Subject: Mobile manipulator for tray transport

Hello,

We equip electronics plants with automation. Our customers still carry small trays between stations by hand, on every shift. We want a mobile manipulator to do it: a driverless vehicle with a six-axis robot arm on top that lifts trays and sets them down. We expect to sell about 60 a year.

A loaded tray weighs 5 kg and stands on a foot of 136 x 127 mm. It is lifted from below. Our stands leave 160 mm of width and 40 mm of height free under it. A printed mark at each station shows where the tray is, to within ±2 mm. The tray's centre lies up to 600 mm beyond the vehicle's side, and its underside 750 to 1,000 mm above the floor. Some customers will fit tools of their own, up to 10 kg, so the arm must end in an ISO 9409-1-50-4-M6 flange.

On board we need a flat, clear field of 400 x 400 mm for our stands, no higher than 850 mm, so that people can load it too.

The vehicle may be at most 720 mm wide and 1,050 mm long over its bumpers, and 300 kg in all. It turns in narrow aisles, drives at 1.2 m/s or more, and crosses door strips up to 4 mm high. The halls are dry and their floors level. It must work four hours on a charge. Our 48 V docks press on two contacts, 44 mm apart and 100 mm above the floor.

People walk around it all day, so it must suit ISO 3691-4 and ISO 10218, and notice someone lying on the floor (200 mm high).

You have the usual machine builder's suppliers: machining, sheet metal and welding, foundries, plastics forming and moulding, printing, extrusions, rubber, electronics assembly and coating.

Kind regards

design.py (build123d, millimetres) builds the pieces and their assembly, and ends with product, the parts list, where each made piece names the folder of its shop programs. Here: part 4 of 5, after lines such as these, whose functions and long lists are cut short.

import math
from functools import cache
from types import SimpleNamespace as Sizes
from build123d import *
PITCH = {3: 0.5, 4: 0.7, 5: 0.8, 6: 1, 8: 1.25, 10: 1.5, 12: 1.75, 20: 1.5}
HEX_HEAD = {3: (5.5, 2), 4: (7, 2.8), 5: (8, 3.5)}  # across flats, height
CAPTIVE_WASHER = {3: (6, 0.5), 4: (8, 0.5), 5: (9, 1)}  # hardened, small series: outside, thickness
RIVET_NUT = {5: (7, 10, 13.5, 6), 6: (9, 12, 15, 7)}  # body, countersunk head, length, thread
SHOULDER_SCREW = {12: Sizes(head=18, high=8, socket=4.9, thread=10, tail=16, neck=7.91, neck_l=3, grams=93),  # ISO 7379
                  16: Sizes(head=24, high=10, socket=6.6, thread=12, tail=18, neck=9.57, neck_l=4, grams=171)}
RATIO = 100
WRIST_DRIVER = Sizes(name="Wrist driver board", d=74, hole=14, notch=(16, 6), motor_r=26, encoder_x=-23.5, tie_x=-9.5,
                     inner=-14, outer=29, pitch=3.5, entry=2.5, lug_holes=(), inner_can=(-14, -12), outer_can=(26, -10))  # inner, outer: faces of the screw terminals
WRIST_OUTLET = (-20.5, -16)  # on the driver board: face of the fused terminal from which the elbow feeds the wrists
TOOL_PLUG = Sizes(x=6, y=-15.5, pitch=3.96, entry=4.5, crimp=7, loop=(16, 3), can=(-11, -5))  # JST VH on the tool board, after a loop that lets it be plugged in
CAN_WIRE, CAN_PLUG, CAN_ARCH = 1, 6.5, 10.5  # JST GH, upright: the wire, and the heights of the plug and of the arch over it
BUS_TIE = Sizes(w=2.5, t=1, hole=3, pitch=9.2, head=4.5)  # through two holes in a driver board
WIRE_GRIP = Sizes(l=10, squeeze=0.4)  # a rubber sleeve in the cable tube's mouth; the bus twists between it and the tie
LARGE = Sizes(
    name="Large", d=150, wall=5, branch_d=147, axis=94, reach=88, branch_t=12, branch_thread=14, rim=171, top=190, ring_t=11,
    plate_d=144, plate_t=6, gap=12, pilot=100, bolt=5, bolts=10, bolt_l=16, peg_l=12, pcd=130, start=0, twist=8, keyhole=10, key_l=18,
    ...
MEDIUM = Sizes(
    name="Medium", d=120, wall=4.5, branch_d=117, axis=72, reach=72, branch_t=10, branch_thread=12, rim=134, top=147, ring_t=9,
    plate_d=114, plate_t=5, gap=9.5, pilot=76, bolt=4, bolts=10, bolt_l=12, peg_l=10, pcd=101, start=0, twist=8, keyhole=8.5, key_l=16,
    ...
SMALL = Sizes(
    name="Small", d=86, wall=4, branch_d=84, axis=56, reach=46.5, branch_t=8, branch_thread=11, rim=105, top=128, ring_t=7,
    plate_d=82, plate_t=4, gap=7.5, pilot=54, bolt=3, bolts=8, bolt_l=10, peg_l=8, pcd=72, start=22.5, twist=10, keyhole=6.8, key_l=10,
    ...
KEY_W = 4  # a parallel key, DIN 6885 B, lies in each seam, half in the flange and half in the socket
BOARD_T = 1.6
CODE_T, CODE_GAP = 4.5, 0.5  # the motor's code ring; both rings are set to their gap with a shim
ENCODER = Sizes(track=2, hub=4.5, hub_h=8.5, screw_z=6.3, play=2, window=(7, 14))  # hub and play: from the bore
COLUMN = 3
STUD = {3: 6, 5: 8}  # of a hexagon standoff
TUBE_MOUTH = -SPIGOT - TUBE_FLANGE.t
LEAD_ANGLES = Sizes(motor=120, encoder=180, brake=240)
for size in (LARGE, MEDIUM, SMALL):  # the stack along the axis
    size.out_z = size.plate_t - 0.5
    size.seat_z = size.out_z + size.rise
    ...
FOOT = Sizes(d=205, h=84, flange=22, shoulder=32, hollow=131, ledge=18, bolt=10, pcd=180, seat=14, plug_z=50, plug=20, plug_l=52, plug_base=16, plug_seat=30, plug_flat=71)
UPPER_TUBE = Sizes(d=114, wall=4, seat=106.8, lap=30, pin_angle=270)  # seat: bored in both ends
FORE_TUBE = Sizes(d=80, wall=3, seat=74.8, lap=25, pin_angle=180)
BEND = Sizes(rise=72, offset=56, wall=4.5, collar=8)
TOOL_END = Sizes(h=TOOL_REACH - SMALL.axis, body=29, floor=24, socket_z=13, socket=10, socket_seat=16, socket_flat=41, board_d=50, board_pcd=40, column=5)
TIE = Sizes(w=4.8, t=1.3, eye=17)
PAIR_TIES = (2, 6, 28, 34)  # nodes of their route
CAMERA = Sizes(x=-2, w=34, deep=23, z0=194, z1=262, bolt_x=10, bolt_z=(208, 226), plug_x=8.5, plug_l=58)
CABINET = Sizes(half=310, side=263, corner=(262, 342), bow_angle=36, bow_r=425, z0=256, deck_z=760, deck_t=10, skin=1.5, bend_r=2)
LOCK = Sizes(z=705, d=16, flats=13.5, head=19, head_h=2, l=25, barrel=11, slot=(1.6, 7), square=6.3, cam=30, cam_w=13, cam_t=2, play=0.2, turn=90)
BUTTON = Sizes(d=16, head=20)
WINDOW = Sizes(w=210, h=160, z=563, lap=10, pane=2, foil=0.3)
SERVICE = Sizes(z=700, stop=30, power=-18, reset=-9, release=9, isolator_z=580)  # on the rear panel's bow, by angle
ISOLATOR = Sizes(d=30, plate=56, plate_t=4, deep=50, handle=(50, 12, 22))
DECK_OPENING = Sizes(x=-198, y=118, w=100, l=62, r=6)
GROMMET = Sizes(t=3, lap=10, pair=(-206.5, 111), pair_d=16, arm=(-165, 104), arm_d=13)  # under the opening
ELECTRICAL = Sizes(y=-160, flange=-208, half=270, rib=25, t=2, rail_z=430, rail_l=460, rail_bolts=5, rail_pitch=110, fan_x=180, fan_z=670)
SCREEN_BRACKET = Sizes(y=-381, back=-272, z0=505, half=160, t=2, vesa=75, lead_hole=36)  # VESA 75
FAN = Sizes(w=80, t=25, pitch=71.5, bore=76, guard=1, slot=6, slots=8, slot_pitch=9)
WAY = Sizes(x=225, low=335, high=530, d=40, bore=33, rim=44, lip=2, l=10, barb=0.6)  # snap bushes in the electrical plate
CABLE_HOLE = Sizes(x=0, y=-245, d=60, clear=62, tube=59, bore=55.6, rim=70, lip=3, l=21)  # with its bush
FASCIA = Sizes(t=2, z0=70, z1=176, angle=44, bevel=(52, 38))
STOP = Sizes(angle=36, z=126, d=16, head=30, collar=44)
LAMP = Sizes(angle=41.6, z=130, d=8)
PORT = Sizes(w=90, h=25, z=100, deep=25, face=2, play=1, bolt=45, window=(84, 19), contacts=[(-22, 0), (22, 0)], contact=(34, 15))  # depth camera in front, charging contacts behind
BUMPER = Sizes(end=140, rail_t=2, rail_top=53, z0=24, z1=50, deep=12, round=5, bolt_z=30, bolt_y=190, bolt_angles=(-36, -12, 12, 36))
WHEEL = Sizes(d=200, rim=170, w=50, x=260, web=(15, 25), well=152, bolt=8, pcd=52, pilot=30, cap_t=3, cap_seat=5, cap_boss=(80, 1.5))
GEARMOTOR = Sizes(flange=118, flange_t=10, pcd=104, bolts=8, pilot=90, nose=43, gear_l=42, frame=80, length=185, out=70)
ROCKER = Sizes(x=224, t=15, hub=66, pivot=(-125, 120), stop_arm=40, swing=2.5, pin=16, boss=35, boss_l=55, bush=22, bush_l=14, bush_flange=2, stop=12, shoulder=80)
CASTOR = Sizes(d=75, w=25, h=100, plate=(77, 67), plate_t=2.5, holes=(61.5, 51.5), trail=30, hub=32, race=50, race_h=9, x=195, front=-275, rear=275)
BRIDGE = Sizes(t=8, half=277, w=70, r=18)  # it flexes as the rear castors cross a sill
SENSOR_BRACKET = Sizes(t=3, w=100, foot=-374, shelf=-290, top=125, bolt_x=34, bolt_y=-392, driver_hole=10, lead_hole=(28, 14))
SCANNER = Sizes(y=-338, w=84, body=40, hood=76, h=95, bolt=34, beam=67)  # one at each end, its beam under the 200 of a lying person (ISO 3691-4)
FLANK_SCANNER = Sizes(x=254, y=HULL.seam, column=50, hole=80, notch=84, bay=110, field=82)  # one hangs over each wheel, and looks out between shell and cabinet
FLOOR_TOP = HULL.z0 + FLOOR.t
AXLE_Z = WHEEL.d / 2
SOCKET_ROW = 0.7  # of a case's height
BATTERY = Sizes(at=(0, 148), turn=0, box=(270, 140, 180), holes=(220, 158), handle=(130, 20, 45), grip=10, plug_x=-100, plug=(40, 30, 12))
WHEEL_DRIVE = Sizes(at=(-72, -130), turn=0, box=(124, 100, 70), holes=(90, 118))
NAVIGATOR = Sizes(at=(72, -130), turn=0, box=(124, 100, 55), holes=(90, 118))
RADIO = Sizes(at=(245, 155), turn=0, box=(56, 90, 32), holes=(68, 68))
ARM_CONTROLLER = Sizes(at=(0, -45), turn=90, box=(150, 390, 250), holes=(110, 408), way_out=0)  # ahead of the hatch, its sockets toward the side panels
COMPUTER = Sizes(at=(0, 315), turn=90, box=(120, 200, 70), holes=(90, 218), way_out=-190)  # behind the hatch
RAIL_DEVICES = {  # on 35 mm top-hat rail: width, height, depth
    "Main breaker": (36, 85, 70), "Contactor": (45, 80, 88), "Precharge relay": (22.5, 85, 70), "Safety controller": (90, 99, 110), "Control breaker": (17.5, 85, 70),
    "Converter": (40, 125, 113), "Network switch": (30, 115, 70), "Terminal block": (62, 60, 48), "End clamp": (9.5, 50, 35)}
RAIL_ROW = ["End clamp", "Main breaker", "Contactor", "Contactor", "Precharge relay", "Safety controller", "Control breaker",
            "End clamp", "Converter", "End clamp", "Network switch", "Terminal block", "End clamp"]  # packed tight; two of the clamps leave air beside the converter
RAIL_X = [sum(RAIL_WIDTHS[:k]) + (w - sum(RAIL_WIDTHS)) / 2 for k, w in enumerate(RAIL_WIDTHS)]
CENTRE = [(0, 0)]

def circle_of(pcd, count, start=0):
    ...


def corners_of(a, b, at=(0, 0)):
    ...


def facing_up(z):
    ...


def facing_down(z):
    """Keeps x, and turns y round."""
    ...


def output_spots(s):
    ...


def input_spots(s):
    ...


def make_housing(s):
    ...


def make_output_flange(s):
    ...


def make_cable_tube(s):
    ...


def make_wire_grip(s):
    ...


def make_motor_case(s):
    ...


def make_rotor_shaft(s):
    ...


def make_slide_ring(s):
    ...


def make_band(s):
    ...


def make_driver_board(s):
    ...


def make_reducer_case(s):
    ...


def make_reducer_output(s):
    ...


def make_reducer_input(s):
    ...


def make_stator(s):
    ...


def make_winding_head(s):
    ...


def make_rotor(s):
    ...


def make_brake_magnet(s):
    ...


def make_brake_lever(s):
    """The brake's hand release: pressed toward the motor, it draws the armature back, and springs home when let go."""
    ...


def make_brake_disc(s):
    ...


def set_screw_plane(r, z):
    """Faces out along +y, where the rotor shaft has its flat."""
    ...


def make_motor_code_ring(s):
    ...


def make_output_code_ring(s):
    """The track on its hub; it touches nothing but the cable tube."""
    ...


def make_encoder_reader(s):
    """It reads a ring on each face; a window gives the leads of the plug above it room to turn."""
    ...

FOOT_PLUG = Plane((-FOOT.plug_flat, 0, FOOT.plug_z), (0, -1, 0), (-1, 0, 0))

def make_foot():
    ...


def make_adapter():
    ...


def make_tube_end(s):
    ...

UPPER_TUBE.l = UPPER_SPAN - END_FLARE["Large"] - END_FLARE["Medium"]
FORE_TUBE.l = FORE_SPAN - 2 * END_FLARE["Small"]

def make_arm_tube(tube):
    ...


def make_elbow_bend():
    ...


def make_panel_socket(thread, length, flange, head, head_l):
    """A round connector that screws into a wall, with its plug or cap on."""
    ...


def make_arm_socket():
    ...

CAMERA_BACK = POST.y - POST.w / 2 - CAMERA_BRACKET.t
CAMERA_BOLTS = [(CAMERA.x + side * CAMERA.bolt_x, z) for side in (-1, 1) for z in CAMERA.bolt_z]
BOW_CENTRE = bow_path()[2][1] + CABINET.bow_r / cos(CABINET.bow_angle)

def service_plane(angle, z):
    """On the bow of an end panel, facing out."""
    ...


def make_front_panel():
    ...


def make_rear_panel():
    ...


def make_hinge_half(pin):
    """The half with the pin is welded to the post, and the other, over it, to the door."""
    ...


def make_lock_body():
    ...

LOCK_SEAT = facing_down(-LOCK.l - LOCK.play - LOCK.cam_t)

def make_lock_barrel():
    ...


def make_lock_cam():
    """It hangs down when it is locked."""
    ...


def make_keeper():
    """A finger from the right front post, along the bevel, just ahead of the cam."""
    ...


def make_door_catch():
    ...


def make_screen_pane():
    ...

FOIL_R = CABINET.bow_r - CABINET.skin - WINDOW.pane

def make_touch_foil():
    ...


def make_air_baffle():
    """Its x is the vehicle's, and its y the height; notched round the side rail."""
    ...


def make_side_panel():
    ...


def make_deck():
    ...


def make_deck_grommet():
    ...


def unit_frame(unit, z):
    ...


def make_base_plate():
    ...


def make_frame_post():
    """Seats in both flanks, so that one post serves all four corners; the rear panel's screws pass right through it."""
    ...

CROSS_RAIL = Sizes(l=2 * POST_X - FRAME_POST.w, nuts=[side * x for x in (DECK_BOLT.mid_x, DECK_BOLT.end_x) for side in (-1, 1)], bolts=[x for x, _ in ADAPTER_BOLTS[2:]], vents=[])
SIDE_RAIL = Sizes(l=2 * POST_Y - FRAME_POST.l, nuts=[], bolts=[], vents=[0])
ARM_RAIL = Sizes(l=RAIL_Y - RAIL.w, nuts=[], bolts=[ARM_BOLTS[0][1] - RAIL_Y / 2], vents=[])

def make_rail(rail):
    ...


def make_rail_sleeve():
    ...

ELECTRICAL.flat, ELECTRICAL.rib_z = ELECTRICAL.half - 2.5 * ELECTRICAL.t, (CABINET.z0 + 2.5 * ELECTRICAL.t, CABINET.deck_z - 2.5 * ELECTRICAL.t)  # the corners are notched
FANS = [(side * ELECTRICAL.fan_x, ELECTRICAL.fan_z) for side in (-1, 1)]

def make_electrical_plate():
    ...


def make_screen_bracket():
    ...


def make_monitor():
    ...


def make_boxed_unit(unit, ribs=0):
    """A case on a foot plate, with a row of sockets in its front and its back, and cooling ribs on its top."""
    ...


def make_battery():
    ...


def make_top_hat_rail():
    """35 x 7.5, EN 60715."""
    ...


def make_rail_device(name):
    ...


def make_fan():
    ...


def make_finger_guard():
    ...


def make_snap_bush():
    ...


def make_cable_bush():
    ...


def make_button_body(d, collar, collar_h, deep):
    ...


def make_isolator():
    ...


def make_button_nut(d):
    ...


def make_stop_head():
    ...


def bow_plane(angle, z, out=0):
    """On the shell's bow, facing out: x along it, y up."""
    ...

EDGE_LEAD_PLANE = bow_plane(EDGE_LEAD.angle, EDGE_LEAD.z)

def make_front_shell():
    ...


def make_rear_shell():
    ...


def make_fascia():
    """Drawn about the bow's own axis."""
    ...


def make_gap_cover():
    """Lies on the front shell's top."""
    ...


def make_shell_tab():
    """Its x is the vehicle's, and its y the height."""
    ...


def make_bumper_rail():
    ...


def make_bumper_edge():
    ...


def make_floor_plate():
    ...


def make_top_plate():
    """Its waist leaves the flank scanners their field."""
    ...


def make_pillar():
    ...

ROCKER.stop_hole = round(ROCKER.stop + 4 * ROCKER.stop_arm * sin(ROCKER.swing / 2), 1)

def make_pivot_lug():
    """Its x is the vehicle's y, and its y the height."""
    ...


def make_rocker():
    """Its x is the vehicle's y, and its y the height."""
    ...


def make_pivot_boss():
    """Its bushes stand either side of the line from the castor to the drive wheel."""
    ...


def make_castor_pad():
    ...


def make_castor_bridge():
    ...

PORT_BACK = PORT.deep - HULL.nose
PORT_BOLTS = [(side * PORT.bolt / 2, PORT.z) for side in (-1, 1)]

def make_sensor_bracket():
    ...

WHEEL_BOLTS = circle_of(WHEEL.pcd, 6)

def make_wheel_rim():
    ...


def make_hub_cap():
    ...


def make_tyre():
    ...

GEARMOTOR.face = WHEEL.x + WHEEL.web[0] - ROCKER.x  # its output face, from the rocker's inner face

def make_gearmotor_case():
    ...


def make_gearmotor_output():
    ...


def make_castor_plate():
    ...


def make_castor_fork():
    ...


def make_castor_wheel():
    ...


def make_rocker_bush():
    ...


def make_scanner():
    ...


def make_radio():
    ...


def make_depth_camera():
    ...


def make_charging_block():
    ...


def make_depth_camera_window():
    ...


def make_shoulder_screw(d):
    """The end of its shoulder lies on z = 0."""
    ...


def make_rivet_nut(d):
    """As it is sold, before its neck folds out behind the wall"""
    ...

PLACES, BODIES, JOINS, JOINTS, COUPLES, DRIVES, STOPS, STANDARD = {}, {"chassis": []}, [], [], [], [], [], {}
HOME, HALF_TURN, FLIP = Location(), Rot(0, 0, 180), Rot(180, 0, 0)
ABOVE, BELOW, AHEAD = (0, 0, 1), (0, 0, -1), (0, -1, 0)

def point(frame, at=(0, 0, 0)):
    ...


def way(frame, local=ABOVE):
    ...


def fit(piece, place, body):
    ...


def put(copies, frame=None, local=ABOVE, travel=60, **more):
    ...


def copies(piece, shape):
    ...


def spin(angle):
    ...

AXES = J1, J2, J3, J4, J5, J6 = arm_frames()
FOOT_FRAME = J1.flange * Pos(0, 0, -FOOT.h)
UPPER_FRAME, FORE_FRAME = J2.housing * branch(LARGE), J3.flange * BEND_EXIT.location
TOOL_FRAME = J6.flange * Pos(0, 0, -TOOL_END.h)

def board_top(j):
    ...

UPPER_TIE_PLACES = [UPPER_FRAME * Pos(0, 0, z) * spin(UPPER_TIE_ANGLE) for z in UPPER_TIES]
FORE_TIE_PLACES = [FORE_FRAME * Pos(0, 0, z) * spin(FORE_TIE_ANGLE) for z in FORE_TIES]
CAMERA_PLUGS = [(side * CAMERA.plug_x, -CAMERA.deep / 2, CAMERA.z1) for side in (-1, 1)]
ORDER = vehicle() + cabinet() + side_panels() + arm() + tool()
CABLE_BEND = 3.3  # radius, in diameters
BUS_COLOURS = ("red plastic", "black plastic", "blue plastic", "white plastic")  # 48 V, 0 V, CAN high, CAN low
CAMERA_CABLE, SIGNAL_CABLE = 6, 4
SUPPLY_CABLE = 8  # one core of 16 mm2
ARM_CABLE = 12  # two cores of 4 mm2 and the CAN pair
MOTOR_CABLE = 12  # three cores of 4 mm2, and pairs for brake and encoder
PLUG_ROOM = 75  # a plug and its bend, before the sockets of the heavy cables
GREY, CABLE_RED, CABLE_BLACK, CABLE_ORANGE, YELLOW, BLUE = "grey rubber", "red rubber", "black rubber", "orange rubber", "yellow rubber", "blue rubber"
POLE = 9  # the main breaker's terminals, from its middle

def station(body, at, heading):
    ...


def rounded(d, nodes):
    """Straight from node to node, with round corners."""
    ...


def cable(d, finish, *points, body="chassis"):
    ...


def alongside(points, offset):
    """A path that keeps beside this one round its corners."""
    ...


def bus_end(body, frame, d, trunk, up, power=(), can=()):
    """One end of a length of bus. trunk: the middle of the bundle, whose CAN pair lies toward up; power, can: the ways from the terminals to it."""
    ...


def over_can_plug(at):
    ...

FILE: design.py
def bus_from_middle(j):
    """From a board's inner terminals, under its tie, and down the cable tube."""
    s, b, d = j.size, j.size.board, j.size.wire
    fork, up = Vector(b.tie_x - CABLE_BEND * CAN_WIRE, 0), d / 2 + math.sqrt(d * CAN_WIRE)
    power = [[(b.inner, side * b.pitch / 2, b.entry), (b.tie_x - BUS_TIE.w / 2, side * d / 2, d / 2)] for side in (-1, 1)]
    if s is MEDIUM:
        x, y = WRIST_OUTLET
        power = [[(x - side * WRIST_DRIVER.pitch / 2, y, WRIST_DRIVER.entry), (x - side * d / 2, side * d / 2, d / 2)] for side in (-1, 1)]
    rise = Vector(*b.inner_can) + (fork - Vector(*b.inner_can)).normalized() * 2 * CABLE_BEND * CAN_WIRE
    trunk = [(fork.X, 0, d / 2), (0, 0, d / 2), (0, 0, s.rear_z - s.board_z)]
    return bus_end(j.body, board_top(j), d, trunk, ABOVE, power, [*over_can_plug(b.inner_can), (rise.X, rise.Y, CAN_ARCH), (fork.X, 0, up)])


def bus_from_rim(j, d):
    """From a board's outer terminals down beside the motor and out of the branch."""
    s, b = j.size, j.size.board
    r, axis = (s.case_d / 2 + s.d / 2 - s.wall) / 2, s.axis - s.board_z - BOARD_T
    power = [[(b.outer, side * b.pitch / 2, b.entry), (r, side * d / 2, b.entry)] for side in (-1, 1)]
    can = [*over_can_plug(b.outer_can), (r + math.sqrt(d * CAN_WIRE), 0, CAN_ARCH)]
    return bus_end(j.body, board_top(j), d, [(r, 0, b.entry), (r, 0, axis), (s.reach + TUBE_MOUTH + WIRE_GRIP.l, 0, axis)], (1, 0, 0), power, can)


def bus_from_tool_board(d):
    p, grip = TOOL_PLUG, TUBE_MOUTH + WIRE_GRIP.l + TOOL_END.floor - TOOL_END.column - BOARD_T
    loop = [Vector(x, y, p.entry) for x, y in ((p.x - p.crimp, p.y), (p.loop[0], p.y), p.loop, (0, 0))]
    power = [[*alongside(loop, Vector(0, -side * p.pitch / 2))[:2], *alongside(loop, Vector(0, -side * d / 2))[2:]] for side in (-1, 1)]
    frame = J6.flange * Pos(0, 0, TOOL_END.column + BOARD_T - TOOL_END.floor)
    return bus_end("tool", frame, d, [loop[-1], (0, 0, grip)], (-1, 0, 0), power, [*over_can_plug(p.can), (-math.sqrt(d * CAN_WIRE), 0, CAN_ARCH)])


def bus(d, a, b, between=()):
    """Red, black and the CAN pair from end to end; the longest run takes up the twist between the two."""
    line = [(a.body, at) for at in a.trunk] + list(between) + [(b.body, at) for at in b.trunk[::-1]]
    p = [at for _, at in line]
    run = max(range(2, len(p) - 1), key=lambda k: (p[k] - p[k - 1]).length)
    axis, wires = Axis(p[run - 1], p[run] - p[run - 1]), []
    halves = [(alongside(p[:run + 1], a.offsets[k]), alongside(p[:run - 2:-1], b.offsets[k])) for k in range(len(BUS_COLOURS))]
    out = lambda at: (at - axis.position) - axis.direction * (at - axis.position).dot(axis.direction)
    twist = out(halves[0][0][-1]).get_signed_angle(out(halves[0][1][-1]), axis.direction)
    for size, colour, (first, last), start, end in zip((d, d, CAN_WIRE, CAN_WIRE), BUS_COLOURS, halves, a.tails, b.tails):
        nodes = [(body, at) for (body, _), at in zip(line, first[:-1] + last[-2::-1])]
        nodes.insert(run, (line[run][0], (p[run - 1] + p[run]) / 2 + out(first[-1]).rotate(Axis((0, 0, 0), axis.direction), twist / 2)))
        wires.append(cable(size, colour, *[(a.body, at) for at in start], *nodes[1:-1], *[(b.body, at) for at in end[::-1]]))
    return wires


def lead_places(s):
    """For each lead of a joint: its diameter, its angle, and the radius and height of each point from its start to its plug under the board."""
    under = s.board_z - 4
    return {"motor": (s.lead, LEAD_ANGLES.motor, (s.lead_r, s.stack_z + s.stack + s.coils), (s.lead_r, s.rear_z + s.brake_l), (s.board.motor_r, under)),
            "brake": (2, LEAD_ANGLES.brake, (s.brake_d / 2 - 1, s.rear_z + s.brake_l), (s.board.motor_r, under)),
            "encoder": (2, LEAD_ANGLES.encoder, (ENCODER.window[0] / 2 - s.board.encoder_x, s.reader_z + BOARD_T), (-s.board.encoder_x, under))}


def arm_cables():
    thick, thin = LARGE.wire, SMALL.wire
    foot = bus_end("chassis", FOOT_FRAME, thick, [(8 - FOOT.plug_flat, 0, FOOT.plug_z), (0, 0, FOOT.plug_z), (0, 0, FOOT.h + TUBE_MOUTH + WIRE_GRIP.l)], BELOW)
    bend = [("forearm", Vector(*point(J3.flange, (x, 0, z)))) for x, z in ((0, TUBE_MOUTH + WIRE_GRIP.l), (0, -BEND.offset + 15), (15, -BEND.offset), (BEND.rise, -BEND.offset))]
    hops = [(thick, foot, bus_from_middle(J1)), (thick, bus_from_rim(J1, thick), bus_from_middle(J2)), (thick, bus_from_rim(J2, thick), bus_from_rim(J3, thick)),
            (thin, bus_from_middle(J3), bus_from_rim(J4, thin), bend), (thin, bus_from_middle(J4), bus_from_rim(J5, thin)), (thin, bus_from_middle(J5), bus_from_rim(J6, thin)),
            (thin, bus_from_middle(J6), bus_from_tool_board(thin))]
    wires = [wire for hop in hops for wire in bus(*hop)]
    leads = [cable(d, CABLE_BLACK, *[point(j.housing * spin(angle), (r, 0, z)) for r, z in ends], body=j.body) for j in AXES for d, angle, *ends in lead_places(j.size).values()]
    return wires + leads + [cable(3, CABLE_BLACK, *[point(J6.flange, (0, y, -TOOL_END.socket_z)) for y in (20, TOOL_END.socket_flat - 8)], body="tool")]


def unit_socket(unit, z, k, face, out):
    """The mouth of socket k (-3 to 3) in the front (-1) or the back (1), and the first corner of its cable."""
    frame, (w, l, h) = unit_frame(unit, z), unit.box
    return lead_out(Vector(*point(frame, (k * w / 8, face * (l / 2 - 1.5), SOCKET_ROW * h))), way(frame, (0, face, 0)), out)


def lead_out(at, heading, length):
    return [at, at + Vector(heading) * length]


def terminal(name, end, dx=0, depth=0.5, rise=30):
    """A terminal on top of (1) or under (-1) a device on the rail, and the first corner of its wire."""
    x, (_, h, deep) = RAIL_X[RAIL_ROW.index(name)], RAIL_DEVICES[name]
    return lead_out(Vector(x + dx, ELECTRICAL.y - ELECTRICAL.t - depth * deep, ELECTRICAL.rail_z + end * h / 2), (0, 0, end), rise)


def level(nodes, z):
    """The same wire end, with its corner at this height."""
    return [nodes[0], Vector(nodes[0].X, nodes[0].Y, z)]


def riser(lane, low, high):
    """Up from the vehicle into the cabinet."""
    x, y = (*circle_of(42, 10), *circle_of(11, 2))[lane]
    return [Vector(CABLE_HOLE.x + x, CABLE_HOLE.y + y, z) for z in (low, high)]


def through_plate(end, side, z, lane, back):
    """From a terminal through one of the electrical plate's bushes, to y = back."""
    dx, dz = circle_of(20, 6)[lane]
    return level(end, z + dz) + [Vector(side * WAY.x + dx, y, z + dz) for y in (ELECTRICAL.y - 20, back)]


def camera_route():
    """The pair loops round the wrist, lies in the ties, sags to the deck, and goes down its opening: nodes, their points, headings, and the way from one cable to the other."""
    eye = lambda tube: (tube.d / 2 + TIE.eye / 2 - 2, 0, 0)
    tied = lambda body, place, tube: [(body, point(place * Pos(0, 0, dz), eye(tube))) for dz in (6, -6)]
    plugs = (CAMERA.x, CAMERA_BACK - CAMERA.deep / 2, CAMERA.z1 + CAMERA.plug_l)
    wrist = [("tool", plugs), ("tool", (0, -100, 352)), ("tool", (10, -72, 358)), ("tool", (26, -52, 315)), ("tool", (62, -28, 200)), ("wrist 2", (112, 20, 118)), ("wrist 2", (130, 49, 58)), ("wrist 2", (100, 76, 0)),
             ("wrist 1", (22, 94, -43)), ("wrist 1", (-50, 88, -30)), ("wrist 1", (-88, 48, 35)), ("forearm", (-88, 38, 110)), ("forearm", (-78, 70, 152)), ("forearm", (-78, 130, 150))]
    nodes = [(body, point(TOOL_FRAME, at)) for body, at in wrist] + [("forearm", point(FORE_TIE_PLACES[0], (52, 0, 110)))] + tied("forearm", FORE_TIE_PLACES[0], FORE_TUBE)
    nodes += [("upper arm", point(UPPER_FRAME, at)) for at in ((-20, -62, 518), (-135, -50, 500), (-125, -15, 405))]  # slack behind the elbow, for its full fold
    nodes += [node for place in UPPER_TIE_PLACES[::-1] for node in tied("upper arm", place, UPPER_TUBE)] + [("upper arm", point(UPPER_FRAME, at)) for at in ((-82, 8, 14), (-90, 30, -25))]
    nodes += [("shoulder", at) for at in ((248, 330, 940), (252, 325, 875), (222, 290, 808), (204, 274, 790))]
    nodes += [("chassis", at) for at in ((178, 262, 780), (128, 289, 784), (20, 338, 805), (-90, 305, 822), (-150, 250, 824), (-192, 175, 812), (-205, 122, 788), (*GROMMET.pair, CABINET.deck_z - 10))]
    p = [Vector(*at) for _, at in nodes]
    headings = [Vector(ABOVE)] + [((b - a).normalized() / (b - a).length + (c - b).normalized() / (c - b).length).normalized() for a, b, c in zip(p, p[1:], p[2:])] + [Vector(BELOW)]
    sides = [Vector(*way(TOOL_FRAME, (1, 0, 0)))]
    for heading in headings[1:]:
        sides.append((sides[-1] - heading * sides[-1].dot(heading)).normalized())
    return nodes, p, headings, sides


def camera_cables():
    nodes, p, headings, sides = camera_route()
    pair = []
    for k, finish in ((-1, "#0f8f8a rubber"), (1, CABLE_BLACK)):
        apart = [CAMERA.plug_x, CAMERA.plug_x - 2] + [CAMERA_CABLE / 2 + 0.1] * len(p)
        outside = [station(body, at + side * k * gap, heading) for (body, _), at, heading, side, gap in zip(nodes, p, headings, sides, apart)]
        last, (socket, corner) = Vector(*outside[-1][1]), unit_socket(COMPUTER, CABINET.z0, 2 + (k > 0), 1, PLUG_ROOM)
        inside = rounded(CAMERA_CABLE, [("chassis", at) for at in (last, last - Vector(0, 0, 100), corner + Vector(0, 0, 210), corner, socket)])
        pair.append({"d": CAMERA_CABLE, "finish": finish, "through": outside + inside[1:]})
    return pair


def pair_ties():
    nodes, p, headings, sides = camera_route()
    return put([fit("Pair tie", Plane(p[k], sides[k], headings[k]).location, nodes[k][0]) for k in PAIR_TIES], in_place="tied")


def vehicle_cables():
    z, thin, back, plug_z = FLOOR_TOP, SIGNAL_CABLE, (0, 1, 0), SENSOR_BRACKET.top + SCANNER.body / 2
    drive, navigator = (lambda k, face, out=24: unit_socket(WHEEL_DRIVE, z, k, face, out)), (lambda k, face, out=18: unit_socket(NAVIGATOR, z, k, face, out))
    rising = lambda d, finish, start, low, lane, end, drop: cable(d, finish, *start, *riser(lane, low, ELECTRICAL.rail_z - drop), *level(end, ELECTRICAL.rail_z - drop)[::-1])
    from_socket = lambda d, finish, socket, *rest: rising(d, finish, socket[:1], socket[0].Z, *rest)
    safety = lambda dx: terminal("Safety controller", -1, dx, 0.15)
    behind = lambda turn: lead_out(Vector(*point(turn, (0, PORT_BACK, PORT.z))), way(turn, back), 60)
    scanner = lambda turn, x: lead_out(Vector(*point(turn, (x, SCANNER.y + SCANNER.hood / 2, plug_z))), way(turn, back), 30)
    down_to = lambda k, height: [Vector(*navigator(k, 1)[1]) + Vector(0, 0, height), *navigator(k, 1)[::-1]]
    over_bridge = (CASTOR.h + BRIDGE.t + SENSOR_BRACKET.top - SENSOR_BRACKET.t) / 2
    charging = lambda side: [*unit_socket(BATTERY, z, side, 1, 20), (side * 25, 268, over_bridge), (side * 6, 345, over_bridge), (side * 6, 395, PORT.z), (side * 6, -PORT_BACK, PORT.z)]
    cables = [cable(SUPPLY_CABLE, CABLE_RED, *charging(1)), cable(SUPPLY_CABLE, CABLE_BLACK, *charging(-1)),
              cable(thin, GREY, *unit_socket(BATTERY, z, 3, -1, 24), *down_to(1, 96)),
              from_socket(SUPPLY_CABLE, CABLE_RED, drive(2, -1), 11, terminal("Terminal block", -1, -24, 0.2), 84), from_socket(SUPPLY_CABLE, CABLE_BLACK, drive(3, -1), 10, terminal("Terminal block", -1, -15, 0.2), 94),
              from_socket(5, YELLOW, drive(1, -1), 4, safety(-40), 110), from_socket(thin, GREY, drive(0, -1), 5, terminal("Terminal block", -1, 8, 0.3), 104),
              from_socket(5, GREY, navigator(-3, -1), 0, terminal("Network switch", -1, 0, 0.3), 125), from_socket(thin, GREY, navigator(-2, -1), 1, terminal("Terminal block", -1, 0, 0.3), 115),
              cable(thin, GREY, *drive(3, 1, 16), *navigator(-3, 1, 16)[::-1]),
              cable(thin, GREY, *behind(HOME), Vector(45, -300, 90), *navigator(-1, -1, 40)[::-1])]
    for side, k, high in ((-1, -2, 86), (1, -1, 100)):  # over the wheel drive to the motors' plugs
        plug = Vector(side * (ROCKER.x - GEARMOTOR.length + 28), -16, AXLE_Z + GEARMOTOR.frame / 2 + 7)
        start = drive(k, -1, PLUG_ROOM)
        body = "left rocker" if side < 0 else "right rocker"
        cables.append(cable(MOTOR_CABLE, CABLE_ORANGE, *start, start[1] + Vector(0, 0, high), *[(body, at) for at in lead_out(plug, AHEAD, PLUG_ROOM)[::-1]]))
    stops = [lead_out(Vector(*point(frame, (0, 0, -36))), way(frame, BELOW), 25) for frame in (bow_plane(side * STOP.angle, STOP.z, FASCIA.t).location for side in (-1, 1))]
    lamps = [lead_out(Vector(*point(frame, (0, 0, -22))), way(frame, BELOW), 14) for frame in (bow_plane(side * LAMP.angle, LAMP.z, FASCIA.t).location for side in (-1, 1))]
    cables += [rising(thin, YELLOW, stops[0], 150, 6, safety(-30), 100), rising(thin, YELLOW, stops[1], 150, 9, safety(30), 88),
               rising(5, YELLOW, scanner(HOME, -10)[:1], plug_z, 7, safety(-10), 76),
               rising(5, YELLOW, [*scanner(HALF_TURN, 10), (-200, 240, 205), (-200, 60, 205), (-60, -60, 205)], 205, 3, safety(-20), 120),
               cable(thin, GREY, *scanner(HOME, 10), navigator(0, -1, 55)[1] + Vector(0, 0, 90), *navigator(0, -1, 55)[::-1]),
               cable(thin, GREY, *scanner(HALF_TURN, -10), (195, 240, 180), (195, 60, 180), *down_to(2, 106))]
    for side, lamp in zip((-1, 1), lamps):
        way_in = [*lamp, Vector(side * 170, -300, 150), Vector(side * 60, -250, 150), *navigator(1 + (side > 0), -1, 45)[::-1]]
        cables += [cable(2, colour, *[at + Vector(0, 0, dz) for at in way_in]) for colour, dz in zip(BUS_COLOURS, (1.1, -1.1))]
    cables.append(cable(thin, GREY, *lead_out(Vector(*RADIO.at, z + RADIO.box[2]), ABOVE, 123), (200, 60, 190), *down_to(3, 116)))
    for turn, lane, dx in ((HOME, 8, 10), (HALF_TURN, 2, 20)):  # from the contact edges
        hole = turn * EDGE_LEAD_PLANE.offset(BUMPER.rail_t + 0.5).location
        detour = [(-62, -420, 48), (-62, -300, 130), (-58, -275, 170)] if turn is HOME else [(62, 420, 48), (75, 360, 130), (200, 240, 200), (200, 60, 200), (60, -60, 200)]
        cables.append(rising(3, YELLOW, [*lead_out(hole.position, way(hole, BELOW), 12), *detour], 200, lane, safety(dx), 130))
    return cables


def service_lead(angle, z, deep, dx=0, out=45):
    """From the back of a fitting in the rear panel."""
    frame = HALF_TURN * service_plane(angle, z).location
    return lead_out(Vector(*point(frame, (dx, 0, -deep))), way(frame, BELOW), out)

def cabinet_cables():
    e, z0, thin, second = ELECTRICAL, CABINET.z0, SIGNAL_CABLE, RAIL_DEVICES["Contactor"][0]
    jumper = lambda d, finish, a, b, rise: cable(d, finish, *level(a, e.rail_z + rise), *level(b, e.rail_z + rise)[::-1])
    safety = lambda dx, depth: terminal("Safety controller", 1, dx, depth)
    cables = [jumper(7, CABLE_RED, terminal("Main breaker", 1, -POLE), terminal("Contactor", 1), 75), jumper(7, CABLE_RED, terminal("Contactor", -1, -3), terminal("Contactor", -1, second + 3), -70),
              jumper(7, CABLE_RED, terminal("Contactor", 1, second), terminal("Terminal block", 1, -22), 120), jumper(7, CABLE_RED, terminal("Main breaker", 1, -POLE, 0.65), terminal("Terminal block", 1, -26, 0.7), 160),
              jumper(7, CABLE_BLACK, terminal("Main breaker", 1, POLE, 0.25), terminal("Terminal block", 1, -8, 0.3), 135),
              jumper(3, CABLE_RED, terminal("Contactor", -1, 0, 0.25), terminal("Precharge relay", -1), -60), jumper(3, CABLE_RED, terminal("Precharge relay", 1), terminal("Contactor", 1, second, 0.3), 60),
              jumper(thin, CABLE_RED, terminal("Main breaker", 1, -POLE, 0.2), terminal("Control breaker", 1, 0, 0.2), 105), jumper(thin, CABLE_RED, terminal("Control breaker", -1), terminal("Converter", -1, 8, 0.3), -82),
              jumper(thin, CABLE_BLACK, terminal("Converter", 1, -8, 0.2), terminal("Terminal block", 1, -15, 0.15), 105), jumper(5, BLUE, terminal("Converter", 1, 8, 0.5), terminal("Terminal block", 1, 6), 92),
              *[jumper(3, YELLOW, safety(-38, depth), terminal("Contactor", 1, dx + 14, 0.15), z) for dx, depth, z in ((0, 0.15, 87), (second, 0.3, 70))],
              jumper(3, YELLOW, safety(-30, 0.4), terminal("Precharge relay", 1, 0, 0.65), 65), jumper(5, GREY, safety(38, 0.2), terminal("Network switch", 1, 0, 0.2), 84),
              jumper(3, BLUE, safety(38, 0.6), terminal("Converter", 1, 0, 0.6), 82), jumper(3, BLUE, terminal("Network switch", 1), terminal("Terminal block", 1, 16), 75)]
    for (x, z), dx in zip(FANS, (22, 27)):
        cables += [jumper(2, colour, [Vector(x - 20, e.y - e.t - depth * RAIL_DEVICES["Terminal block"][2], z - FAN.w / 2)], terminal("Terminal block", 1, dx, depth), 148 + dx) for colour, depth in zip(BUS_COLOURS, (0.2, 0.25))]
    controller, computer = (lambda k, face: unit_socket(ARM_CONTROLLER, z0, k, face, PLUG_ROOM)), (lambda k: unit_socket(COMPUTER, z0, k, 1, PLUG_ROOM + 50))
    for d, finish, end, lane, k in ((ARM_CABLE, CABLE_ORANGE, terminal("Terminal block", -1, -23, 0.65), 0, 3), (5, GREY, terminal("Network switch", -1, 8, 0.65), 2, 1), (5, YELLOW, terminal("Safety controller", -1, 40, 0.45), 4, 0)):
        socket = controller(k, -1)
        cables.append(cable(d, finish, *through_plate(end, 1, WAY.low, lane, -115), socket[1] - Vector(0, 0, 95), *socket[::-1]))
    for d, finish, end, lane, k in ((thin, BLUE, terminal("Terminal block", -1, 18, 0.65), 1, -3), (5, GREY, terminal("Network switch", -1, -8, 0.65), 2, -2)):
        cables.append(cable(d, finish, *through_plate(end, -1, WAY.low, lane, 100), *computer(k)[::-1]))
    for side, lane, dx in ((-1, 0, -35), (1, 3, 25)):  # the flank scanners
        plug = Vector(side * FLANK_SCANNER.x, FLANK_SCANNER.y - SCANNER.hood / 2 - 2, z0 + FLANK_SCANNER.column - SCANNER.body / 2)
        cables.append(cable(5, YELLOW, *through_plate(terminal("Safety controller", -1, dx, 0.35), side, WAY.low, lane, -130), *lead_out(plug, AHEAD, 25)[::-1]))
    screen, foil = Vector(0, SCREEN_BRACKET.y, WINDOW.z), Vector(0, BOW_CENTRE - FOIL_R + WINDOW.foil, WINDOW.z - WINDOW.h / 2 + 4)
    on_door = [("door", at) for at in (*lead_out(foil, (0, 1, 0), 10), foil + Vector(0, 10, -30), (-130, -402, 457), (-250, -338, 457), (-285, -282, 457), (-285, -282, 400))]
    slack = [(-265, -300, 290), (-235, -285, 290), (-235, -285, 400)]  # hangs in a loop beside the hinges
    for d, start, dx, k in ((6, lead_out(screen, (0, 1, 0), 60), 6, -1), (2, on_door + slack, -6, 0)):
        cables.append(cable(d, CABLE_BLACK, *start, (dx - WAY.x, -260, WAY.high), (dx - WAY.x, 150, WAY.high), *computer(k)[::-1]))
    pole = lambda side: lead_out(Vector(BATTERY.plug_x + side * POLE, BATTERY.at[1], FLOOR_TOP + BATTERY.box[2] + BATTERY.plug[2]), ABOVE, 1)
    isolator = lambda dx, out: service_lead(0, SERVICE.isolator_z, ISOLATOR.deep, dx, out)
    cables += [cable(SUPPLY_CABLE, CABLE_RED, *level(pole(1), SERVICE.isolator_z), *isolator(-7, 70)[::-1]),
               cable(SUPPLY_CABLE, CABLE_RED, *through_plate(terminal("Main breaker", -1, -POLE, 0.7), -1, WAY.low, 3, 60), (-WAY.x, 250, SERVICE.isolator_z), *isolator(7, 50)[::-1]),
               cable(SUPPLY_CABLE, CABLE_BLACK, *through_plate(terminal("Main breaker", -1, POLE, 0.7), -1, WAY.low, 5, 80), *level(pole(-1), WAY.low)[::-1]),
               cable(3, CABLE_RED, *isolator(0, 25), *service_lead(SERVICE.release, SERVICE.z, 30, 3, 45)[::-1]),
               cable(thin, GREY, *service_lead(0, SERVICE.z, 30, 4, 20), *service_lead(SERVICE.release, SERVICE.z, 30, -4, 20)[::-1])]
    leads = [(thin, YELLOW, safety(-20, 0.6), -SERVICE.stop, 36), (thin, YELLOW, safety(-8, 0.55), SERVICE.stop, 36), (thin, YELLOW, safety(4, 0.5), SERVICE.reset, 30),
             (5, YELLOW, safety(16, 0.45), 0, 30), (thin, GREY, terminal("Terminal block", 1, -2, 0.7), SERVICE.release, 30), (3, GREY, terminal("Converter", 1, 14, 0.65), SERVICE.power, 30)]
    for lane, (d, finish, end, angle, deep) in enumerate(leads):  # along the right side, over the battery's way out
        cables.append(cable(d, finish, *through_plate(end, 1, WAY.high, lane, -110), (WAY.x + 6 * lane, 120, SERVICE.z - 20), *service_lead(angle, SERVICE.z, deep, out=60)[::-1]))
    o, plug = DECK_OPENING, Vector(*point(FOOT_FRAME * FOOT_PLUG.location, (0, 0, FOOT.plug_l)))
    down, socket = GROMMET.arm, controller(3, 1)
    return cables + [cable(ARM_CABLE, CABLE_BLACK, plug, (o.x - 8, plug.Y, plug.Z), (o.x + 10, o.y - 14, plug.Z + 22), (*down, CABINET.deck_z), (*down, 640), socket[1] + Vector(0, 0, 110), *socket[::-1])]


ORDER.append(pair_ties())
CABLES = arm_cables() + camera_cables() + vehicle_cables() + cabinet_cables()


# ---- The pieces: what the shop makes, and what it buys
ORANGE, WHITE, BLACK, GOLD = "#f08a1c paint", "#f4f4f6 paint", "black paint", "#c9a227 anodised aluminium"
ALUMINIUM, STEEL, SHEET = "aluminium 6061-T6", "mild steel S235", "steel DC01"


def made(material, finish, *names):
    return {name: {"folder": name.lower().replace(" ", "_"), "material": material, "finish": finish} for name in names}


def bought(what, material, finish, grams, threads=None):
    return {"bought": what, "material": material, "finish": finish, "grams": grams, **({"threads": threads} if threads else {})}


def threads(plane, spots, d, depth, male=False, pitch=None):
    return [{"male": male, "d": d, "pitch": pitch or PITCH[d], "from": point(plane.location, spot), "to": point(plane.location, (*spot, -depth))} for spot in spots]


def joint_pieces(s):
    n, g = s.name, s.grams
    reducer = f"strain wave reducer, hollow high-torque unit {s.gear} with crossed roller bearing, {RATIO} to 1, mean torque to {s.gear_nm} N m"
    motor = f"frameless motor {s.stator} x {s.stack}, 48 V, {s.torque} N m steady, {s.kt:.3f} N m/A, {s.amps} A peak, {s.rpm} rpm"
    encoder = f"bearingless off-axis absolute encoder {s.code_d}, ring for a shaft of {s.tube_seat}, 0.3 of run-out allowed, with a second read head for the motor's ring, 5 V, SPI"
    bore = s.tube_seat / 2
    brake = f"spring-applied brake {s.brake_d} with hand release, 48 V, {s.brake_nm} N m"
    return {
        **made("aluminium A356", ORANGE, f"{n} housing"), **made("PA12", "black plastic", f"{n} cap"), **made("foam", "black rubber", f"{n} gasket"), **made("rubber EPDM", "black rubber", f"{n} band", f"{n} wire grip"),
        **made(ALUMINIUM, BLACK, f"{n} output flange"), **made(ALUMINIUM, "aluminium", f"{n} motor case"), **made(ALUMINIUM, ORANGE, f"{n} tube end"),
        **made("steel C45", "blackened steel", f"{n} rotor shaft"), **made("free-cutting steel 11SMnPb30", "blackened steel", f"{n} cable tube"), **made("acetal (POM)", "black plastic", f"{n} slide ring"),
        f"{n} reducer case": bought(reducer, "steel", "steel", g.gear[0]),
        f"{n} reducer output": bought(reducer, "steel", "steel", g.gear[1], threads(facing_down(s.out_z), output_spots(s), s.gear_bolt, 2.2 * s.gear_bolt)),
        f"{n} wave generator": bought(reducer, "steel", "steel", g.gear[2], threads(facing_up(s.input_z), input_spots(s), s.in_bolt, 1.5 * s.in_bolt + 0.8)),
        f"{n} stator": bought(f"stator of {motor}", "steel", "grey steel", g.motor[0]), f"{n} winding head": bought(f"stator of {motor}", "copper", "copper", g.motor[1] / 2),
        f"{n} rotor": bought(f"rotor of {motor}", "steel", "nickel", g.motor[2]),
        f"{n} brake magnet": bought(brake, "steel", "zinc steel", g.brake[0]), f"{n} brake disc": bought(brake, "steel", "steel", g.brake[1]), f"{n} brake lever": bought(brake, "steel", "red paint", g.brake[2]),
        f"{n} motor code ring": bought(f"magnetic code ring {s.code_d}, bore {s.tail}, tapped for a set screw", "steel", "dark grey plastic", s.code_d,
                                       threads(set_screw_plane(s.code_d / 2, CODE_T / 2), CENTRE, 3, (s.code_d - s.tail) / 2)),
        f"{n} output code ring": bought(encoder, "steel", "dark grey plastic", round(s.code_d**2 / 70), threads(set_screw_plane(bore + ENCODER.hub, ENCODER.screw_z), CENTRE, 3, ENCODER.hub)),
        f"{n} encoder reader": bought(encoder, "FR4", "green plastic", s.code_d / 2),
        f"Hex screw M{s.bolt}x{s.bolt_l}": bought(f"hexagon screw M{s.bolt} x {s.bolt_l} with a captive hardened washer, ISO 10644, 8.8", "steel", "zinc steel", round(0.03 * s.bolt**3, 1),
                                                 threads(Plane.XY, CENTRE, s.bolt, s.bolt_l - CAPTIVE_WASHER[s.bolt][1], male=True)),
        f"Key {KEY_W}x{s.key_l}": bought(f"parallel key {KEY_W} x {KEY_W} x {s.key_l}, DIN 6885 B", "steel", "steel", s.key_l / 8)}


def rivet_nut_piece(d):
    *_, length, thread = RIVET_NUT[d]
    return bought(f"blind rivet nut M{d}, countersunk head, sheet 1.5-4, steel", "steel", "zinc steel", d / 2, threads(facing_up(thread - length), CENTRE, d, thread))


def shoulder_screw_piece(d):
    s = SHOULDER_SCREW[d]
    return bought(f"shoulder screw {d} x {ROCKER.shoulder}, M{s.thread}, ISO 7379, 12.9", "alloy steel 12.9", "blackened steel", s.grams, threads(facing_up(-s.neck_l), CENTRE, s.thread, s.tail - s.neck_l, male=True))


def column_piece(length, d=COLUMN):
    both, flats = threads(Plane.XY, CENTRE, d, STUD[d], male=True) + threads(facing_up(length), CENTRE, d, min(length - 0.5, 2 * d)), HEX_HEAD[d][0]
    return bought(f"male-female hexagon standoff M{d} x {length} + {STUD[d]}, {flats} across flats, brass", "brass", "brass", round(0.007 * flats**2 * length, 1), both)


GEARMOTOR_NAME = "servo gearmotor 48 V 750 W with planetary gearbox 20 to 1, brake and encoder"
CASTOR_NAME = "swivel castor 75 x 25, polyurethane, 150 kg"
CAMERA_NAME = "smart camera with lens and ring light, 24 V 5 W, Ethernet"
STOP_NAME = "emergency stop button 16 mm, head 30, two break contacts"
DEPTH_NAME = "depth camera 90 x 25, USB 5 V 2 W"
LOCK_NAME = "keyed quarter-turn cam lock M16 x 25, with detents"
BUS_TIE_PIECE = bought("cable tie 2.5 x 100", "PA6", "black plastic", 0.2)
BUTTON_THREAD = threads(Plane.XY, CENTRE, BUTTON.d, 14, male=True, pitch=1)
PORT_THREADS = threads(facing_down(0), [(x, 0) for x, _ in PORT_BOLTS], 4, 9)
PIECES = {
    **joint_pieces(LARGE), **joint_pieces(MEDIUM), **joint_pieces(SMALL),
    **{f"Column M3x{length}": column_piece(length) for length in {TOOL_END.column, *LARGE.columns, *MEDIUM.columns, *SMALL.columns}},
    f"Column M5x{FLANK_SCANNER.column}": column_piece(FLANK_SCANNER.column, 5),
    **{f"Rivet nut M{d}": rivet_nut_piece(d) for d in RIVET_NUT},
    **made("FR4", "green plastic", "Driver board", "Wrist driver board", "Tool board"),
    **made("aluminium A356", ORANGE, "Elbow bend"), **made(ALUMINIUM, ORANGE, "Upper arm tube", "Forearm tube"),
    **made(ALUMINIUM, BLACK, "Foot", "Tool end"),
    **made(ALUMINIUM, "aluminium", "Adapter", "Tool plate", "Riser", "Tray stop", "Tray block", "Post foot"),
    **made(ALUMINIUM, GOLD, "Carrier"), **made("aluminium 7075-T6", GOLD, "Prong"), **made("aluminium 6063-T6", "aluminium", "Post"),
    **made("aluminium 5052-H32", "aluminium", "Post angle", "Camera bracket"),
    **made(ALUMINIUM, "#d9d4c5 anodised aluminium", "Deck"), **made(SHEET, WHITE, "Front panel", "Rear panel", "Side panel"), **made("acrylic", "black plastic", "Screen pane"),
    **made("rubber EPDM", "black rubber", "Deck grommet"), **made("foam", "black rubber", "Air baffle"),
    **made("galvanised steel DX51D", "zinc steel", "Electrical plate", "Screen bracket"),
    **made(STEEL, BLACK, "Base plate", "Frame post", "Cross rail", "Side rail", "Arm rail", "Rail sleeve", "Keeper", "Floor plate", "Top plate", "Pillar", "Pivot lug"),
    **made("structural steel S355", BLACK, "Castor bridge"), **made(STEEL, BLACK, "Shell tab", "Rocker", "Pivot boss", "Castor pad", "Sensor bracket"),
    **made("ABS", "#eeeeea plastic", "Front shell", "Rear shell"), **made("ABS", "black plastic", "Fascia", "Gap cover"), **made("aluminium 5052-H32", "#3c3e40 paint", "Bumper rail"),
    **made(ALUMINIUM, "#f0641e paint", "Wheel rim"), **made("PA12", "black plastic", "Hub cap"),
    "Arm socket": bought("keyed panel socket M20, 4 poles, 48 V 40 A", "zinc", "black paint", 50, threads(Plane.XY, CENTRE, FOOT.plug, 8, male=True) + threads(facing_up(FOOT.plug_base), CENTRE, FOOT.plug, 8)),
    "Arm plug": bought("keyed cable plug M20, 4 poles, 48 V 40 A, with its gland", "brass", "nickel", 60, threads(Plane.XY, CENTRE, FOOT.plug, 7, male=True)),
    "Tool socket": bought("panel socket M8, 8 poles, with its cap", "brass", "nickel", 8, threads(Plane.XY, CENTRE, TOOL_END.socket, 8, male=True)),
    "Upper arm tie": bought("cable tie 4.8 x 450", "PA6", "white plastic", 2), "Forearm tie": bought("cable tie 4.8 x 360", "PA6", "white plastic", 2), "Pair tie": bought("cable tie 4.8 x 120", "PA6", "black plastic", 0.6),
    "Large bus tie": BUS_TIE_PIECE, "Small bus tie": BUS_TIE_PIECE, "Cheek spacer": bought("spacer for M4, 8 x 4", "aluminium", "aluminium", 0.4),
    "Slot nut": bought("slot nut M4 for slot 6", "steel", "zinc steel", 2, threads(facing_up(1), CENTRE, 4, 4.6)),
    "Camera": bought(CAMERA_NAME, "aluminium", "black paint", 130, threads(Plane.XZ.offset(6), [(x - CAMERA.x, z) for x, z in CAMERA_BOLTS], 3, 6) + threads(facing_up(CAMERA.z1), [p[:2] for p in CAMERA_PLUGS], 12, 8, pitch=1)),
    "Camera cover": bought(CAMERA_NAME, "PC", "#f2c81e plastic", 6),
    "Camera plug": bought("cable plug M12, 8 poles", "brass", "dark grey plastic", 25, threads(Plane.XY, CENTRE, 12, 7, male=True, pitch=1)),
    "Touch foil": bought("projected-capacitive touch foil 10.4 inch, for panes to 6 mm, USB 5 V", "PET", "clear", 20),
    "Monitor": bought("open-frame monitor 10.4 inch, 24 V 12 W, VESA 75", "steel", "black paint", 1100, threads(facing_down(0), corners_of(SCREEN_BRACKET.vesa, SCREEN_BRACKET.vesa), 4, 8)),
    "Arm controller": bought("arm controller, 48 V DC 2000 W peak, 24 V logic supply, CAN, two-channel stop inputs, bus current limit, brake chopper and bus discharge", "steel", "dark grey paint", 12000),
    "Computer": bought("fanless industrial computer, 24 V 40 W", "aluminium", "dark grey paint", 1900),
    "Top-hat rail": bought("top-hat rail 35 x 7.5, EN 60715, 460 long", "steel", "zinc steel", 160),
    "Main breaker": bought("circuit breaker, two poles, 63 A DC", "PA6", "light grey plastic", 250), "Control breaker": bought("circuit breaker, one pole, 6 A DC", "PA6", "light grey plastic", 120),
    "Contactor": bought("safety contactor 65 A DC, with a mirror contact, coil 24 V", "PA6", "grey plastic", 550),
    "Safety controller": bought("safety controller 24 V, PL e, 16 two-channel inputs, 2 inputs for 8k2 contact edges, delayed outputs, contactor feedback, monitored reset, Ethernet", "PA6", "yellow plastic", 600),
    "Precharge relay": bought("precharge relay 48 V with its 22 ohm resistor, coil 24 V", "PA6", "grey plastic", 130),
    "Converter": bought("DC converter 48 V to 24 V, 10 A", "aluminium", "aluminium", 800),
    "Network switch": bought("Ethernet switch, 8 ports, 24 V", "steel", "dark grey paint", 300), "Terminal block": bought("fused distribution terminal block, 48 V and 24 V, 76 A", "PA6", "grey plastic", 200),
    "End clamp": bought("snap-on end clamp for 35 mm top-hat rail, 9.5 wide", "PA6", "grey plastic", 15),
    "Hinge pin leaf": bought("pin leaf of a weld-on lift-off hinge 50 x 60 x 2, pin 5", "steel", BLACK, 26), "Hinge socket leaf": bought("socket leaf of a weld-on lift-off hinge 50 x 60 x 2, pin 5", "steel", WHITE, 20),
    "Lock body": bought(LOCK_NAME, "zinc", "black paint", 22, threads(Plane.XY, CENTRE, LOCK.d, LOCK.l, male=True, pitch=1)), "Lock barrel": bought(LOCK_NAME, "zinc", "black paint", 16, threads(LOCK_SEAT, CENTRE, 4, 8)),
    "Lock cam": bought("straight cam 30 for a cam lock", "steel", "zinc steel", 6), "Door catch": bought("magnetic catch 46 x 14, 40 N", "PA6", "black plastic", 14),
    "Fan": bought("fan 80 x 25, 24 V 2 W", "PBT", "black plastic", 85), "Finger guard": bought("finger guard 80, stamped steel", "steel", "zinc steel", 25),
    "Snap bush": bought("snap bush for a 40 mm hole in a 2 mm panel, bore 33", "PA6", "black plastic", 3),
    "Cable bush": bought("push-in cable bush for a 60 mm hole, flange 70", "ABS", "black plastic", 11),
    "Power button": bought("latching push button 16 mm, 24 V", "PA6", "black plastic", 15, BUTTON_THREAD),
    "Stop button": bought(STOP_NAME, "PA6", "#e8c520 plastic", 25, threads(Plane.XY, CENTRE, STOP.d, 14, male=True, pitch=1)), "Stop button head": bought(STOP_NAME, "PA6", "#d8231f plastic", 8),
    "Signal lamp": bought("signal lamp 8 mm, LED 24 V", "PC", "#d8231f plastic", 4, threads(Plane.XY, CENTRE, LAMP.d, 14, male=True, pitch=0.75)),
    "Reset button": bought("momentary push button 16 mm, 24 V", "PA6", "blue plastic", 15, BUTTON_THREAD),
    "Release button": bought("hold-to-run push button 16 mm, 60 V 5 A", "PA6", "grey plastic", 15, BUTTON_THREAD),
    "Service socket": bought("panel socket 16 mm, 14 poles, with its bridging cap", "brass", "nickel", 30, BUTTON_THREAD),
    "Isolator": bought("lockable battery isolator 60 V DC 100 A, for a 30 mm hole, with a 5 A fused tap", "PA6", "#d8231f plastic", 180, threads(Plane.XY, CENTRE, ISOLATOR.d, 14, male=True, pitch=1.5)),
    "Panel nut M30": bought("panel nut M30 x 1.5", "brass", "nickel", 10, threads(Plane.XY, CENTRE, ISOLATOR.d, 4, pitch=1.5)),
    "Panel nut M16": bought("panel nut M16 x 1", "brass", "nickel", 4, threads(Plane.XY, CENTRE, STOP.d, 4, pitch=1)),
    "Panel nut M8": bought("panel nut M8 x 0.75", "brass", "nickel", 2, threads(Plane.XY, CENTRE, LAMP.d, 4, pitch=0.75)),
    "Battery": bought("lithium iron phosphate battery 48 V 30 Ah, with handle, protection board, thermistor, 80 A fuse, CAN, and a charging port that the charger's own voltage switches on", "steel", "blue paint", 14000),
    "Wheel drive": bought("two-axis servo drive 48 V, 2 x 40 A, 24 V logic supply, with brake outputs, a brake release input that feeds the coils directly, safe speed outputs and two-channel safe torque off", "aluminium", "black anodised aluminium", 1100),
    "Navigator": bought("vehicle navigation controller 24 V 20 W", "aluminium", "black anodised aluminium", 800),
    "Laser scanner": bought("safety laser scanner 270 degrees, PL d, switched fields, Ethernet, 24 V 5 W", "aluminium", "black plastic", 670), "Radio": bought("industrial WLAN client 24 V 4 W", "aluminium", "dark grey paint", 250),
    "Depth camera": bought(DEPTH_NAME, "aluminium", "aluminium", 68, PORT_THREADS), "Depth camera window": bought(DEPTH_NAME, "glass", "black plastic", 6),
    "Charging block": bought("charging contact block, two poles, 60 V 30 A", "PA6", "black plastic", 85, PORT_THREADS),
    "Bumper edge": bought("safety contact edge 12 x 26, EPDM, two wires and an 8k2 end resistor", "rubber EPDM", "#2c2d2f rubber", 600),
    "Gearmotor case": bought(GEARMOTOR_NAME, "aluminium", "black paint", 5200, threads(Plane.XY, circle_of(GEARMOTOR.pcd, GEARMOTOR.bolts, 22.5), 6, GEARMOTOR.flange_t)),
    "Gearmotor output": bought(GEARMOTOR_NAME, "steel", "steel", 900, threads(facing_up(GEARMOTOR.face), WHEEL_BOLTS, WHEEL.bolt, 18) + threads(facing_up(GEARMOTOR.face + 6), CENTRE, 6, 14)),
    "Tyre": bought("solid tyre 200 x 50 for a rim of 170, polyurethane 92 Shore A", "polyurethane", "black plastic", 520),
    "Castor plate": bought(CASTOR_NAME, "steel", "zinc steel", 150), "Castor fork": bought(CASTOR_NAME, "steel", "zinc steel", 220), "Castor wheel": bought(CASTOR_NAME, "polyurethane", "dark grey plastic", 130),
    "Rocker bush": bought("flanged bush 16 x 22 x 16, sintered bronze", "bronze", "bronze", 24),
    "Pivot screw": shoulder_screw_piece(ROCKER.pin), "Stop screw": shoulder_screw_piece(ROCKER.stop),
    **STANDARD}

if __name__ == "__main__":
    assembly = Compound(children=[
        *copies("Floor plate", make_floor_plate()),  # Floor plate
        *copies("Pillar", make_pillar()),  # Pillar
        *copies("Castor bridge", make_castor_bridge()),  # Castor bridge
        *copies("Pivot lug", make_pivot_lug()),  # Pivot lug
        *copies("Shell tab", make_shell_tab()),  # Shell tab
        *copies("Castor plate", make_castor_plate()),  # Castor plate
        *copies("Castor fork", make_castor_fork()),  # Castor fork
        *copies("Castor wheel", make_castor_wheel()),  # Castor wheel
        *copies("Rocker", make_rocker()),  # Rocker
        *copies("Castor pad", make_castor_pad()),  # Castor pad
        *copies("Pivot boss", make_pivot_boss()),  # Pivot boss
        *copies("Gearmotor case", make_gearmotor_case()),  # Gearmotor case
        *copies("Gearmotor output", make_gearmotor_output()),  # Gearmotor output
        *copies("Rocker bush", make_rocker_bush()),  # Rocker bush
        *copies("Pivot screw", make_shoulder_screw(ROCKER.pin)),  # Pivot screw
        *copies("Stop screw", make_shoulder_screw(ROCKER.stop)),  # Stop screw
        *copies("Wheel rim", make_wheel_rim()),  # Wheel rim
        *copies("Tyre", make_tyre()),  # Tyre
        *copies("Hub cap", make_hub_cap()),  # Hub cap
        *copies("Wheel drive", make_boxed_unit(WHEEL_DRIVE, ribs=9)),  # Wheel drive
        *copies("Navigator", make_boxed_unit(NAVIGATOR, ribs=9)),  # Navigator
        *copies("Sensor bracket", make_sensor_bracket()),  # Sensor bracket
        *copies("Depth camera", make_depth_camera()),  # Depth camera
        *copies("Depth camera window", make_depth_camera_window()),  # Depth camera window
        *copies("Laser scanner", make_scanner()),  # Laser scanner
        *copies("Charging block", make_charging_block()),  # Charging block
        *copies("Radio", make_radio()),  # Radio
        *copies("Front shell", make_front_shell()),  # Front shell
        *copies("Fascia", make_fascia()),  # Fascia
        *copies("Gap cover", make_gap_cover()),  # Gap cover
        *copies("Stop button", make_button_body(STOP.d, STOP.collar, 1.5, 36)),  # Stop button
        *copies("Stop button head", make_stop_head()),  # Stop button head
        *copies("Panel nut M16", make_button_nut(STOP.d)),  # Panel nut M16
        *copies("Signal lamp", make_button_body(LAMP.d, 10, 3, 22)),  # Signal lamp
        *copies("Panel nut M8", make_button_nut(LAMP.d)),  # Panel nut M8
        *copies("Rear shell", make_rear_shell()),  # Rear shell
        *copies("Bumper rail", make_bumper_rail()),  # Bumper rail
        *copies("Bumper edge", make_bumper_edge()),  # Bumper edge
        *copies("Top plate", make_top_plate()),  # Top plate
        *copies("Base plate", make_base_plate()),  # Base plate
        *copies("Frame post", make_frame_post()),  # Frame post
        *copies("Cross rail", make_rail(CROSS_RAIL)),  # Cross rail
        *copies("Side rail", make_rail(SIDE_RAIL)),  # Side rail
        *copies("Arm rail", make_rail(ARM_RAIL)),  # Arm rail
        *copies("Rail sleeve", make_rail_sleeve()),  # Rail sleeve
        *copies("Hinge pin leaf", make_hinge_half(pin=True)),  # Hinge pin leaf
        *copies("Keeper", make_keeper()),  # Keeper
        *copies("Rivet nut M5", make_rivet_nut(5)),  # Rivet nut M5
        *copies("Rivet nut M6", make_rivet_nut(6)),  # Rivet nut M6
        *copies("Cable bush", make_cable_bush()),  # Cable bush
        *copies("Battery", make_battery()),  # Battery
        *copies("Electrical plate", make_electrical_plate()),  # Electrical plate
        *copies("Top-hat rail", make_top_hat_rail()),  # Top-hat rail
        *copies("Snap bush", make_snap_bush()),  # Snap bush
        *copies("Air baffle", make_air_baffle()),  # Air baffle
        *copies("Fan", make_fan()),  # Fan
        *copies("Finger guard", make_finger_guard()),  # Finger guard
        *copies("Main breaker", make_rail_device("Main breaker")),  # Main breaker
        *copies("Contactor", make_rail_device("Contactor")),  # Contactor
        *copies("Precharge relay", make_rail_device("Precharge relay")),  # Precharge relay
        *copies("Safety controller", make_rail_device("Safety controller")),  # Safety controller
        *copies("Control breaker", make_rail_device("Control breaker")),  # Control breaker
        *copies("Converter", make_rail_device("Converter")),  # Converter
        *copies("Network switch", make_rail_device("Network switch")),  # Network switch
        *copies("Terminal block", make_rail_device("Terminal block")),  # Terminal block
        *copies("End clamp", make_rail_device("End clamp")),  # End clamp
        *copies("Arm controller", make_boxed_unit(ARM_CONTROLLER)),  # Arm controller
        *copies("Computer", make_boxed_unit(COMPUTER, ribs=9)),  # Computer
        *copies("Screen bracket", make_screen_bracket()),  # Screen bracket
        *copies("Deck", make_deck()),  # Deck
        *copies("Deck grommet", make_deck_grommet()),  # Deck grommet
        *copies("Monitor", make_monitor()),  # Monitor
        *copies("Adapter", make_adapter()),  # Adapter
        *copies("Front panel", make_front_panel()),  # Front panel
        *copies("Hinge socket leaf", make_hinge_half(pin=False)),  # Hinge socket leaf
        *copies("Lock body", make_lock_body()),  # Lock body
        *copies("Lock barrel", make_lock_barrel()),  # Lock barrel
        *copies("Lock cam", make_lock_cam()),  # Lock cam
        *copies("Door catch", make_door_catch()),  # Door catch
        *copies("Screen pane", make_screen_pane()),  # Screen pane
        *copies("Touch foil", make_touch_foil()),  # Touch foil
        *copies("Power button", make_button_body(BUTTON.d, BUTTON.head, 2.4, 30)),  # Power button
        *copies("Rear panel", make_rear_panel()),  # Rear panel
        *copies("Reset button", make_button_body(BUTTON.d, BUTTON.head, 2.4, 30)),  # Reset button
        *copies("Release button", make_button_body(BUTTON.d, BUTTON.head, 2.4, 30)),  # Release button
        *copies("Service socket", make_button_body(BUTTON.d, BUTTON.head, 9, 30)),  # Service socket
        *copies("Isolator", make_isolator()),  # Isolator
        *copies("Panel nut M30", make_button_nut(ISOLATOR.d)),  # Panel nut M30
        *copies("Side panel", make_side_panel()),  # Side panel
        *copies("Foot", make_foot()),  # Foot
        *copies("Arm socket", make_arm_socket()),  # Arm socket
        *copies("Arm plug", make_panel_socket(FOOT.plug, 7, 24, 24, FOOT.plug_l - FOOT.plug_base)),  # Arm plug
        *copies("Upper arm tube", make_arm_tube(UPPER_TUBE)),  # Upper arm tube
        *copies("Large tube end", make_tube_end(LARGE)),  # Large tube end
        *copies("Large slide ring", make_slide_ring(LARGE)),  # Large slide ring
        *copies("Medium tube end", make_tube_end(MEDIUM)),  # Medium tube end
        *copies("Medium slide ring", make_slide_ring(MEDIUM)),  # Medium slide ring
        *copies("Forearm tube", make_arm_tube(FORE_TUBE)),  # Forearm tube
        *copies("Small tube end", make_tube_end(SMALL)),  # Small tube end
        *copies("Small slide ring", make_slide_ring(SMALL)),  # Small slide ring
        *copies("Elbow bend", make_elbow_bend()),  # Elbow bend
        *copies("Large reducer case", make_reducer_case(LARGE)),  # Large reducer case
        *copies("Large reducer output", make_reducer_output(LARGE)),  # Large reducer output
        *copies("Large wave generator", make_reducer_input(LARGE)),  # Large wave generator
        *copies("Large rotor shaft", make_rotor_shaft(LARGE)),  # Large rotor shaft
        *copies("Large motor case", make_motor_case(LARGE)),  # Large motor case
        *copies("Large stator", make_stator(LARGE)),  # Large stator
        *copies("Large rotor", make_rotor(LARGE)),  # Large rotor
        *copies("Large winding head", make_winding_head(LARGE)),  # Large winding head
        *copies("Large output flange", make_output_flange(LARGE)),  # Large output flange
        *copies("Large cable tube", make_cable_tube(LARGE)),  # Large cable tube
        *copies("Large wire grip", make_wire_grip(LARGE)),  # Large wire grip
        *copies("Large housing", make_housing(LARGE)),  # Large housing
        *copies("Large brake magnet", make_brake_magnet(LARGE)),  # Large brake magnet
        *copies("Large brake lever", make_brake_lever(LARGE)),  # Large brake lever
        *copies("Large brake disc", make_brake_disc(LARGE)),  # Large brake disc
        *copies("Large motor code ring", make_motor_code_ring(LARGE)),  # Large motor code ring
        *copies("Large encoder reader", make_encoder_reader(LARGE)),  # Large encoder reader
        *copies("Large output code ring", make_output_code_ring(LARGE)),  # Large output code ring
        *copies("Driver board", make_driver_board(LARGE)),  # Driver board

        *copies("Large band", make_band(LARGE)),  # Large band
        *copies("Medium reducer case", make_reducer_case(MEDIUM)),  # Medium reducer case
        *copies("Medium reducer output", make_reducer_output(MEDIUM)),  # Medium reducer output
        *copies("Medium wave generator", make_reducer_input(MEDIUM)),  # Medium wave generator
        *copies("Medium rotor shaft", make_rotor_shaft(MEDIUM)),  # Medium rotor shaft
        *copies("Medium motor case", make_motor_case(MEDIUM)),  # Medium motor case
        *copies("Medium stator", make_stator(MEDIUM)),  # Medium stator
        *copies("Medium rotor", make_rotor(MEDIUM)),  # Medium rotor
        *copies("Medium winding head", make_winding_head(MEDIUM)),  # Medium winding head
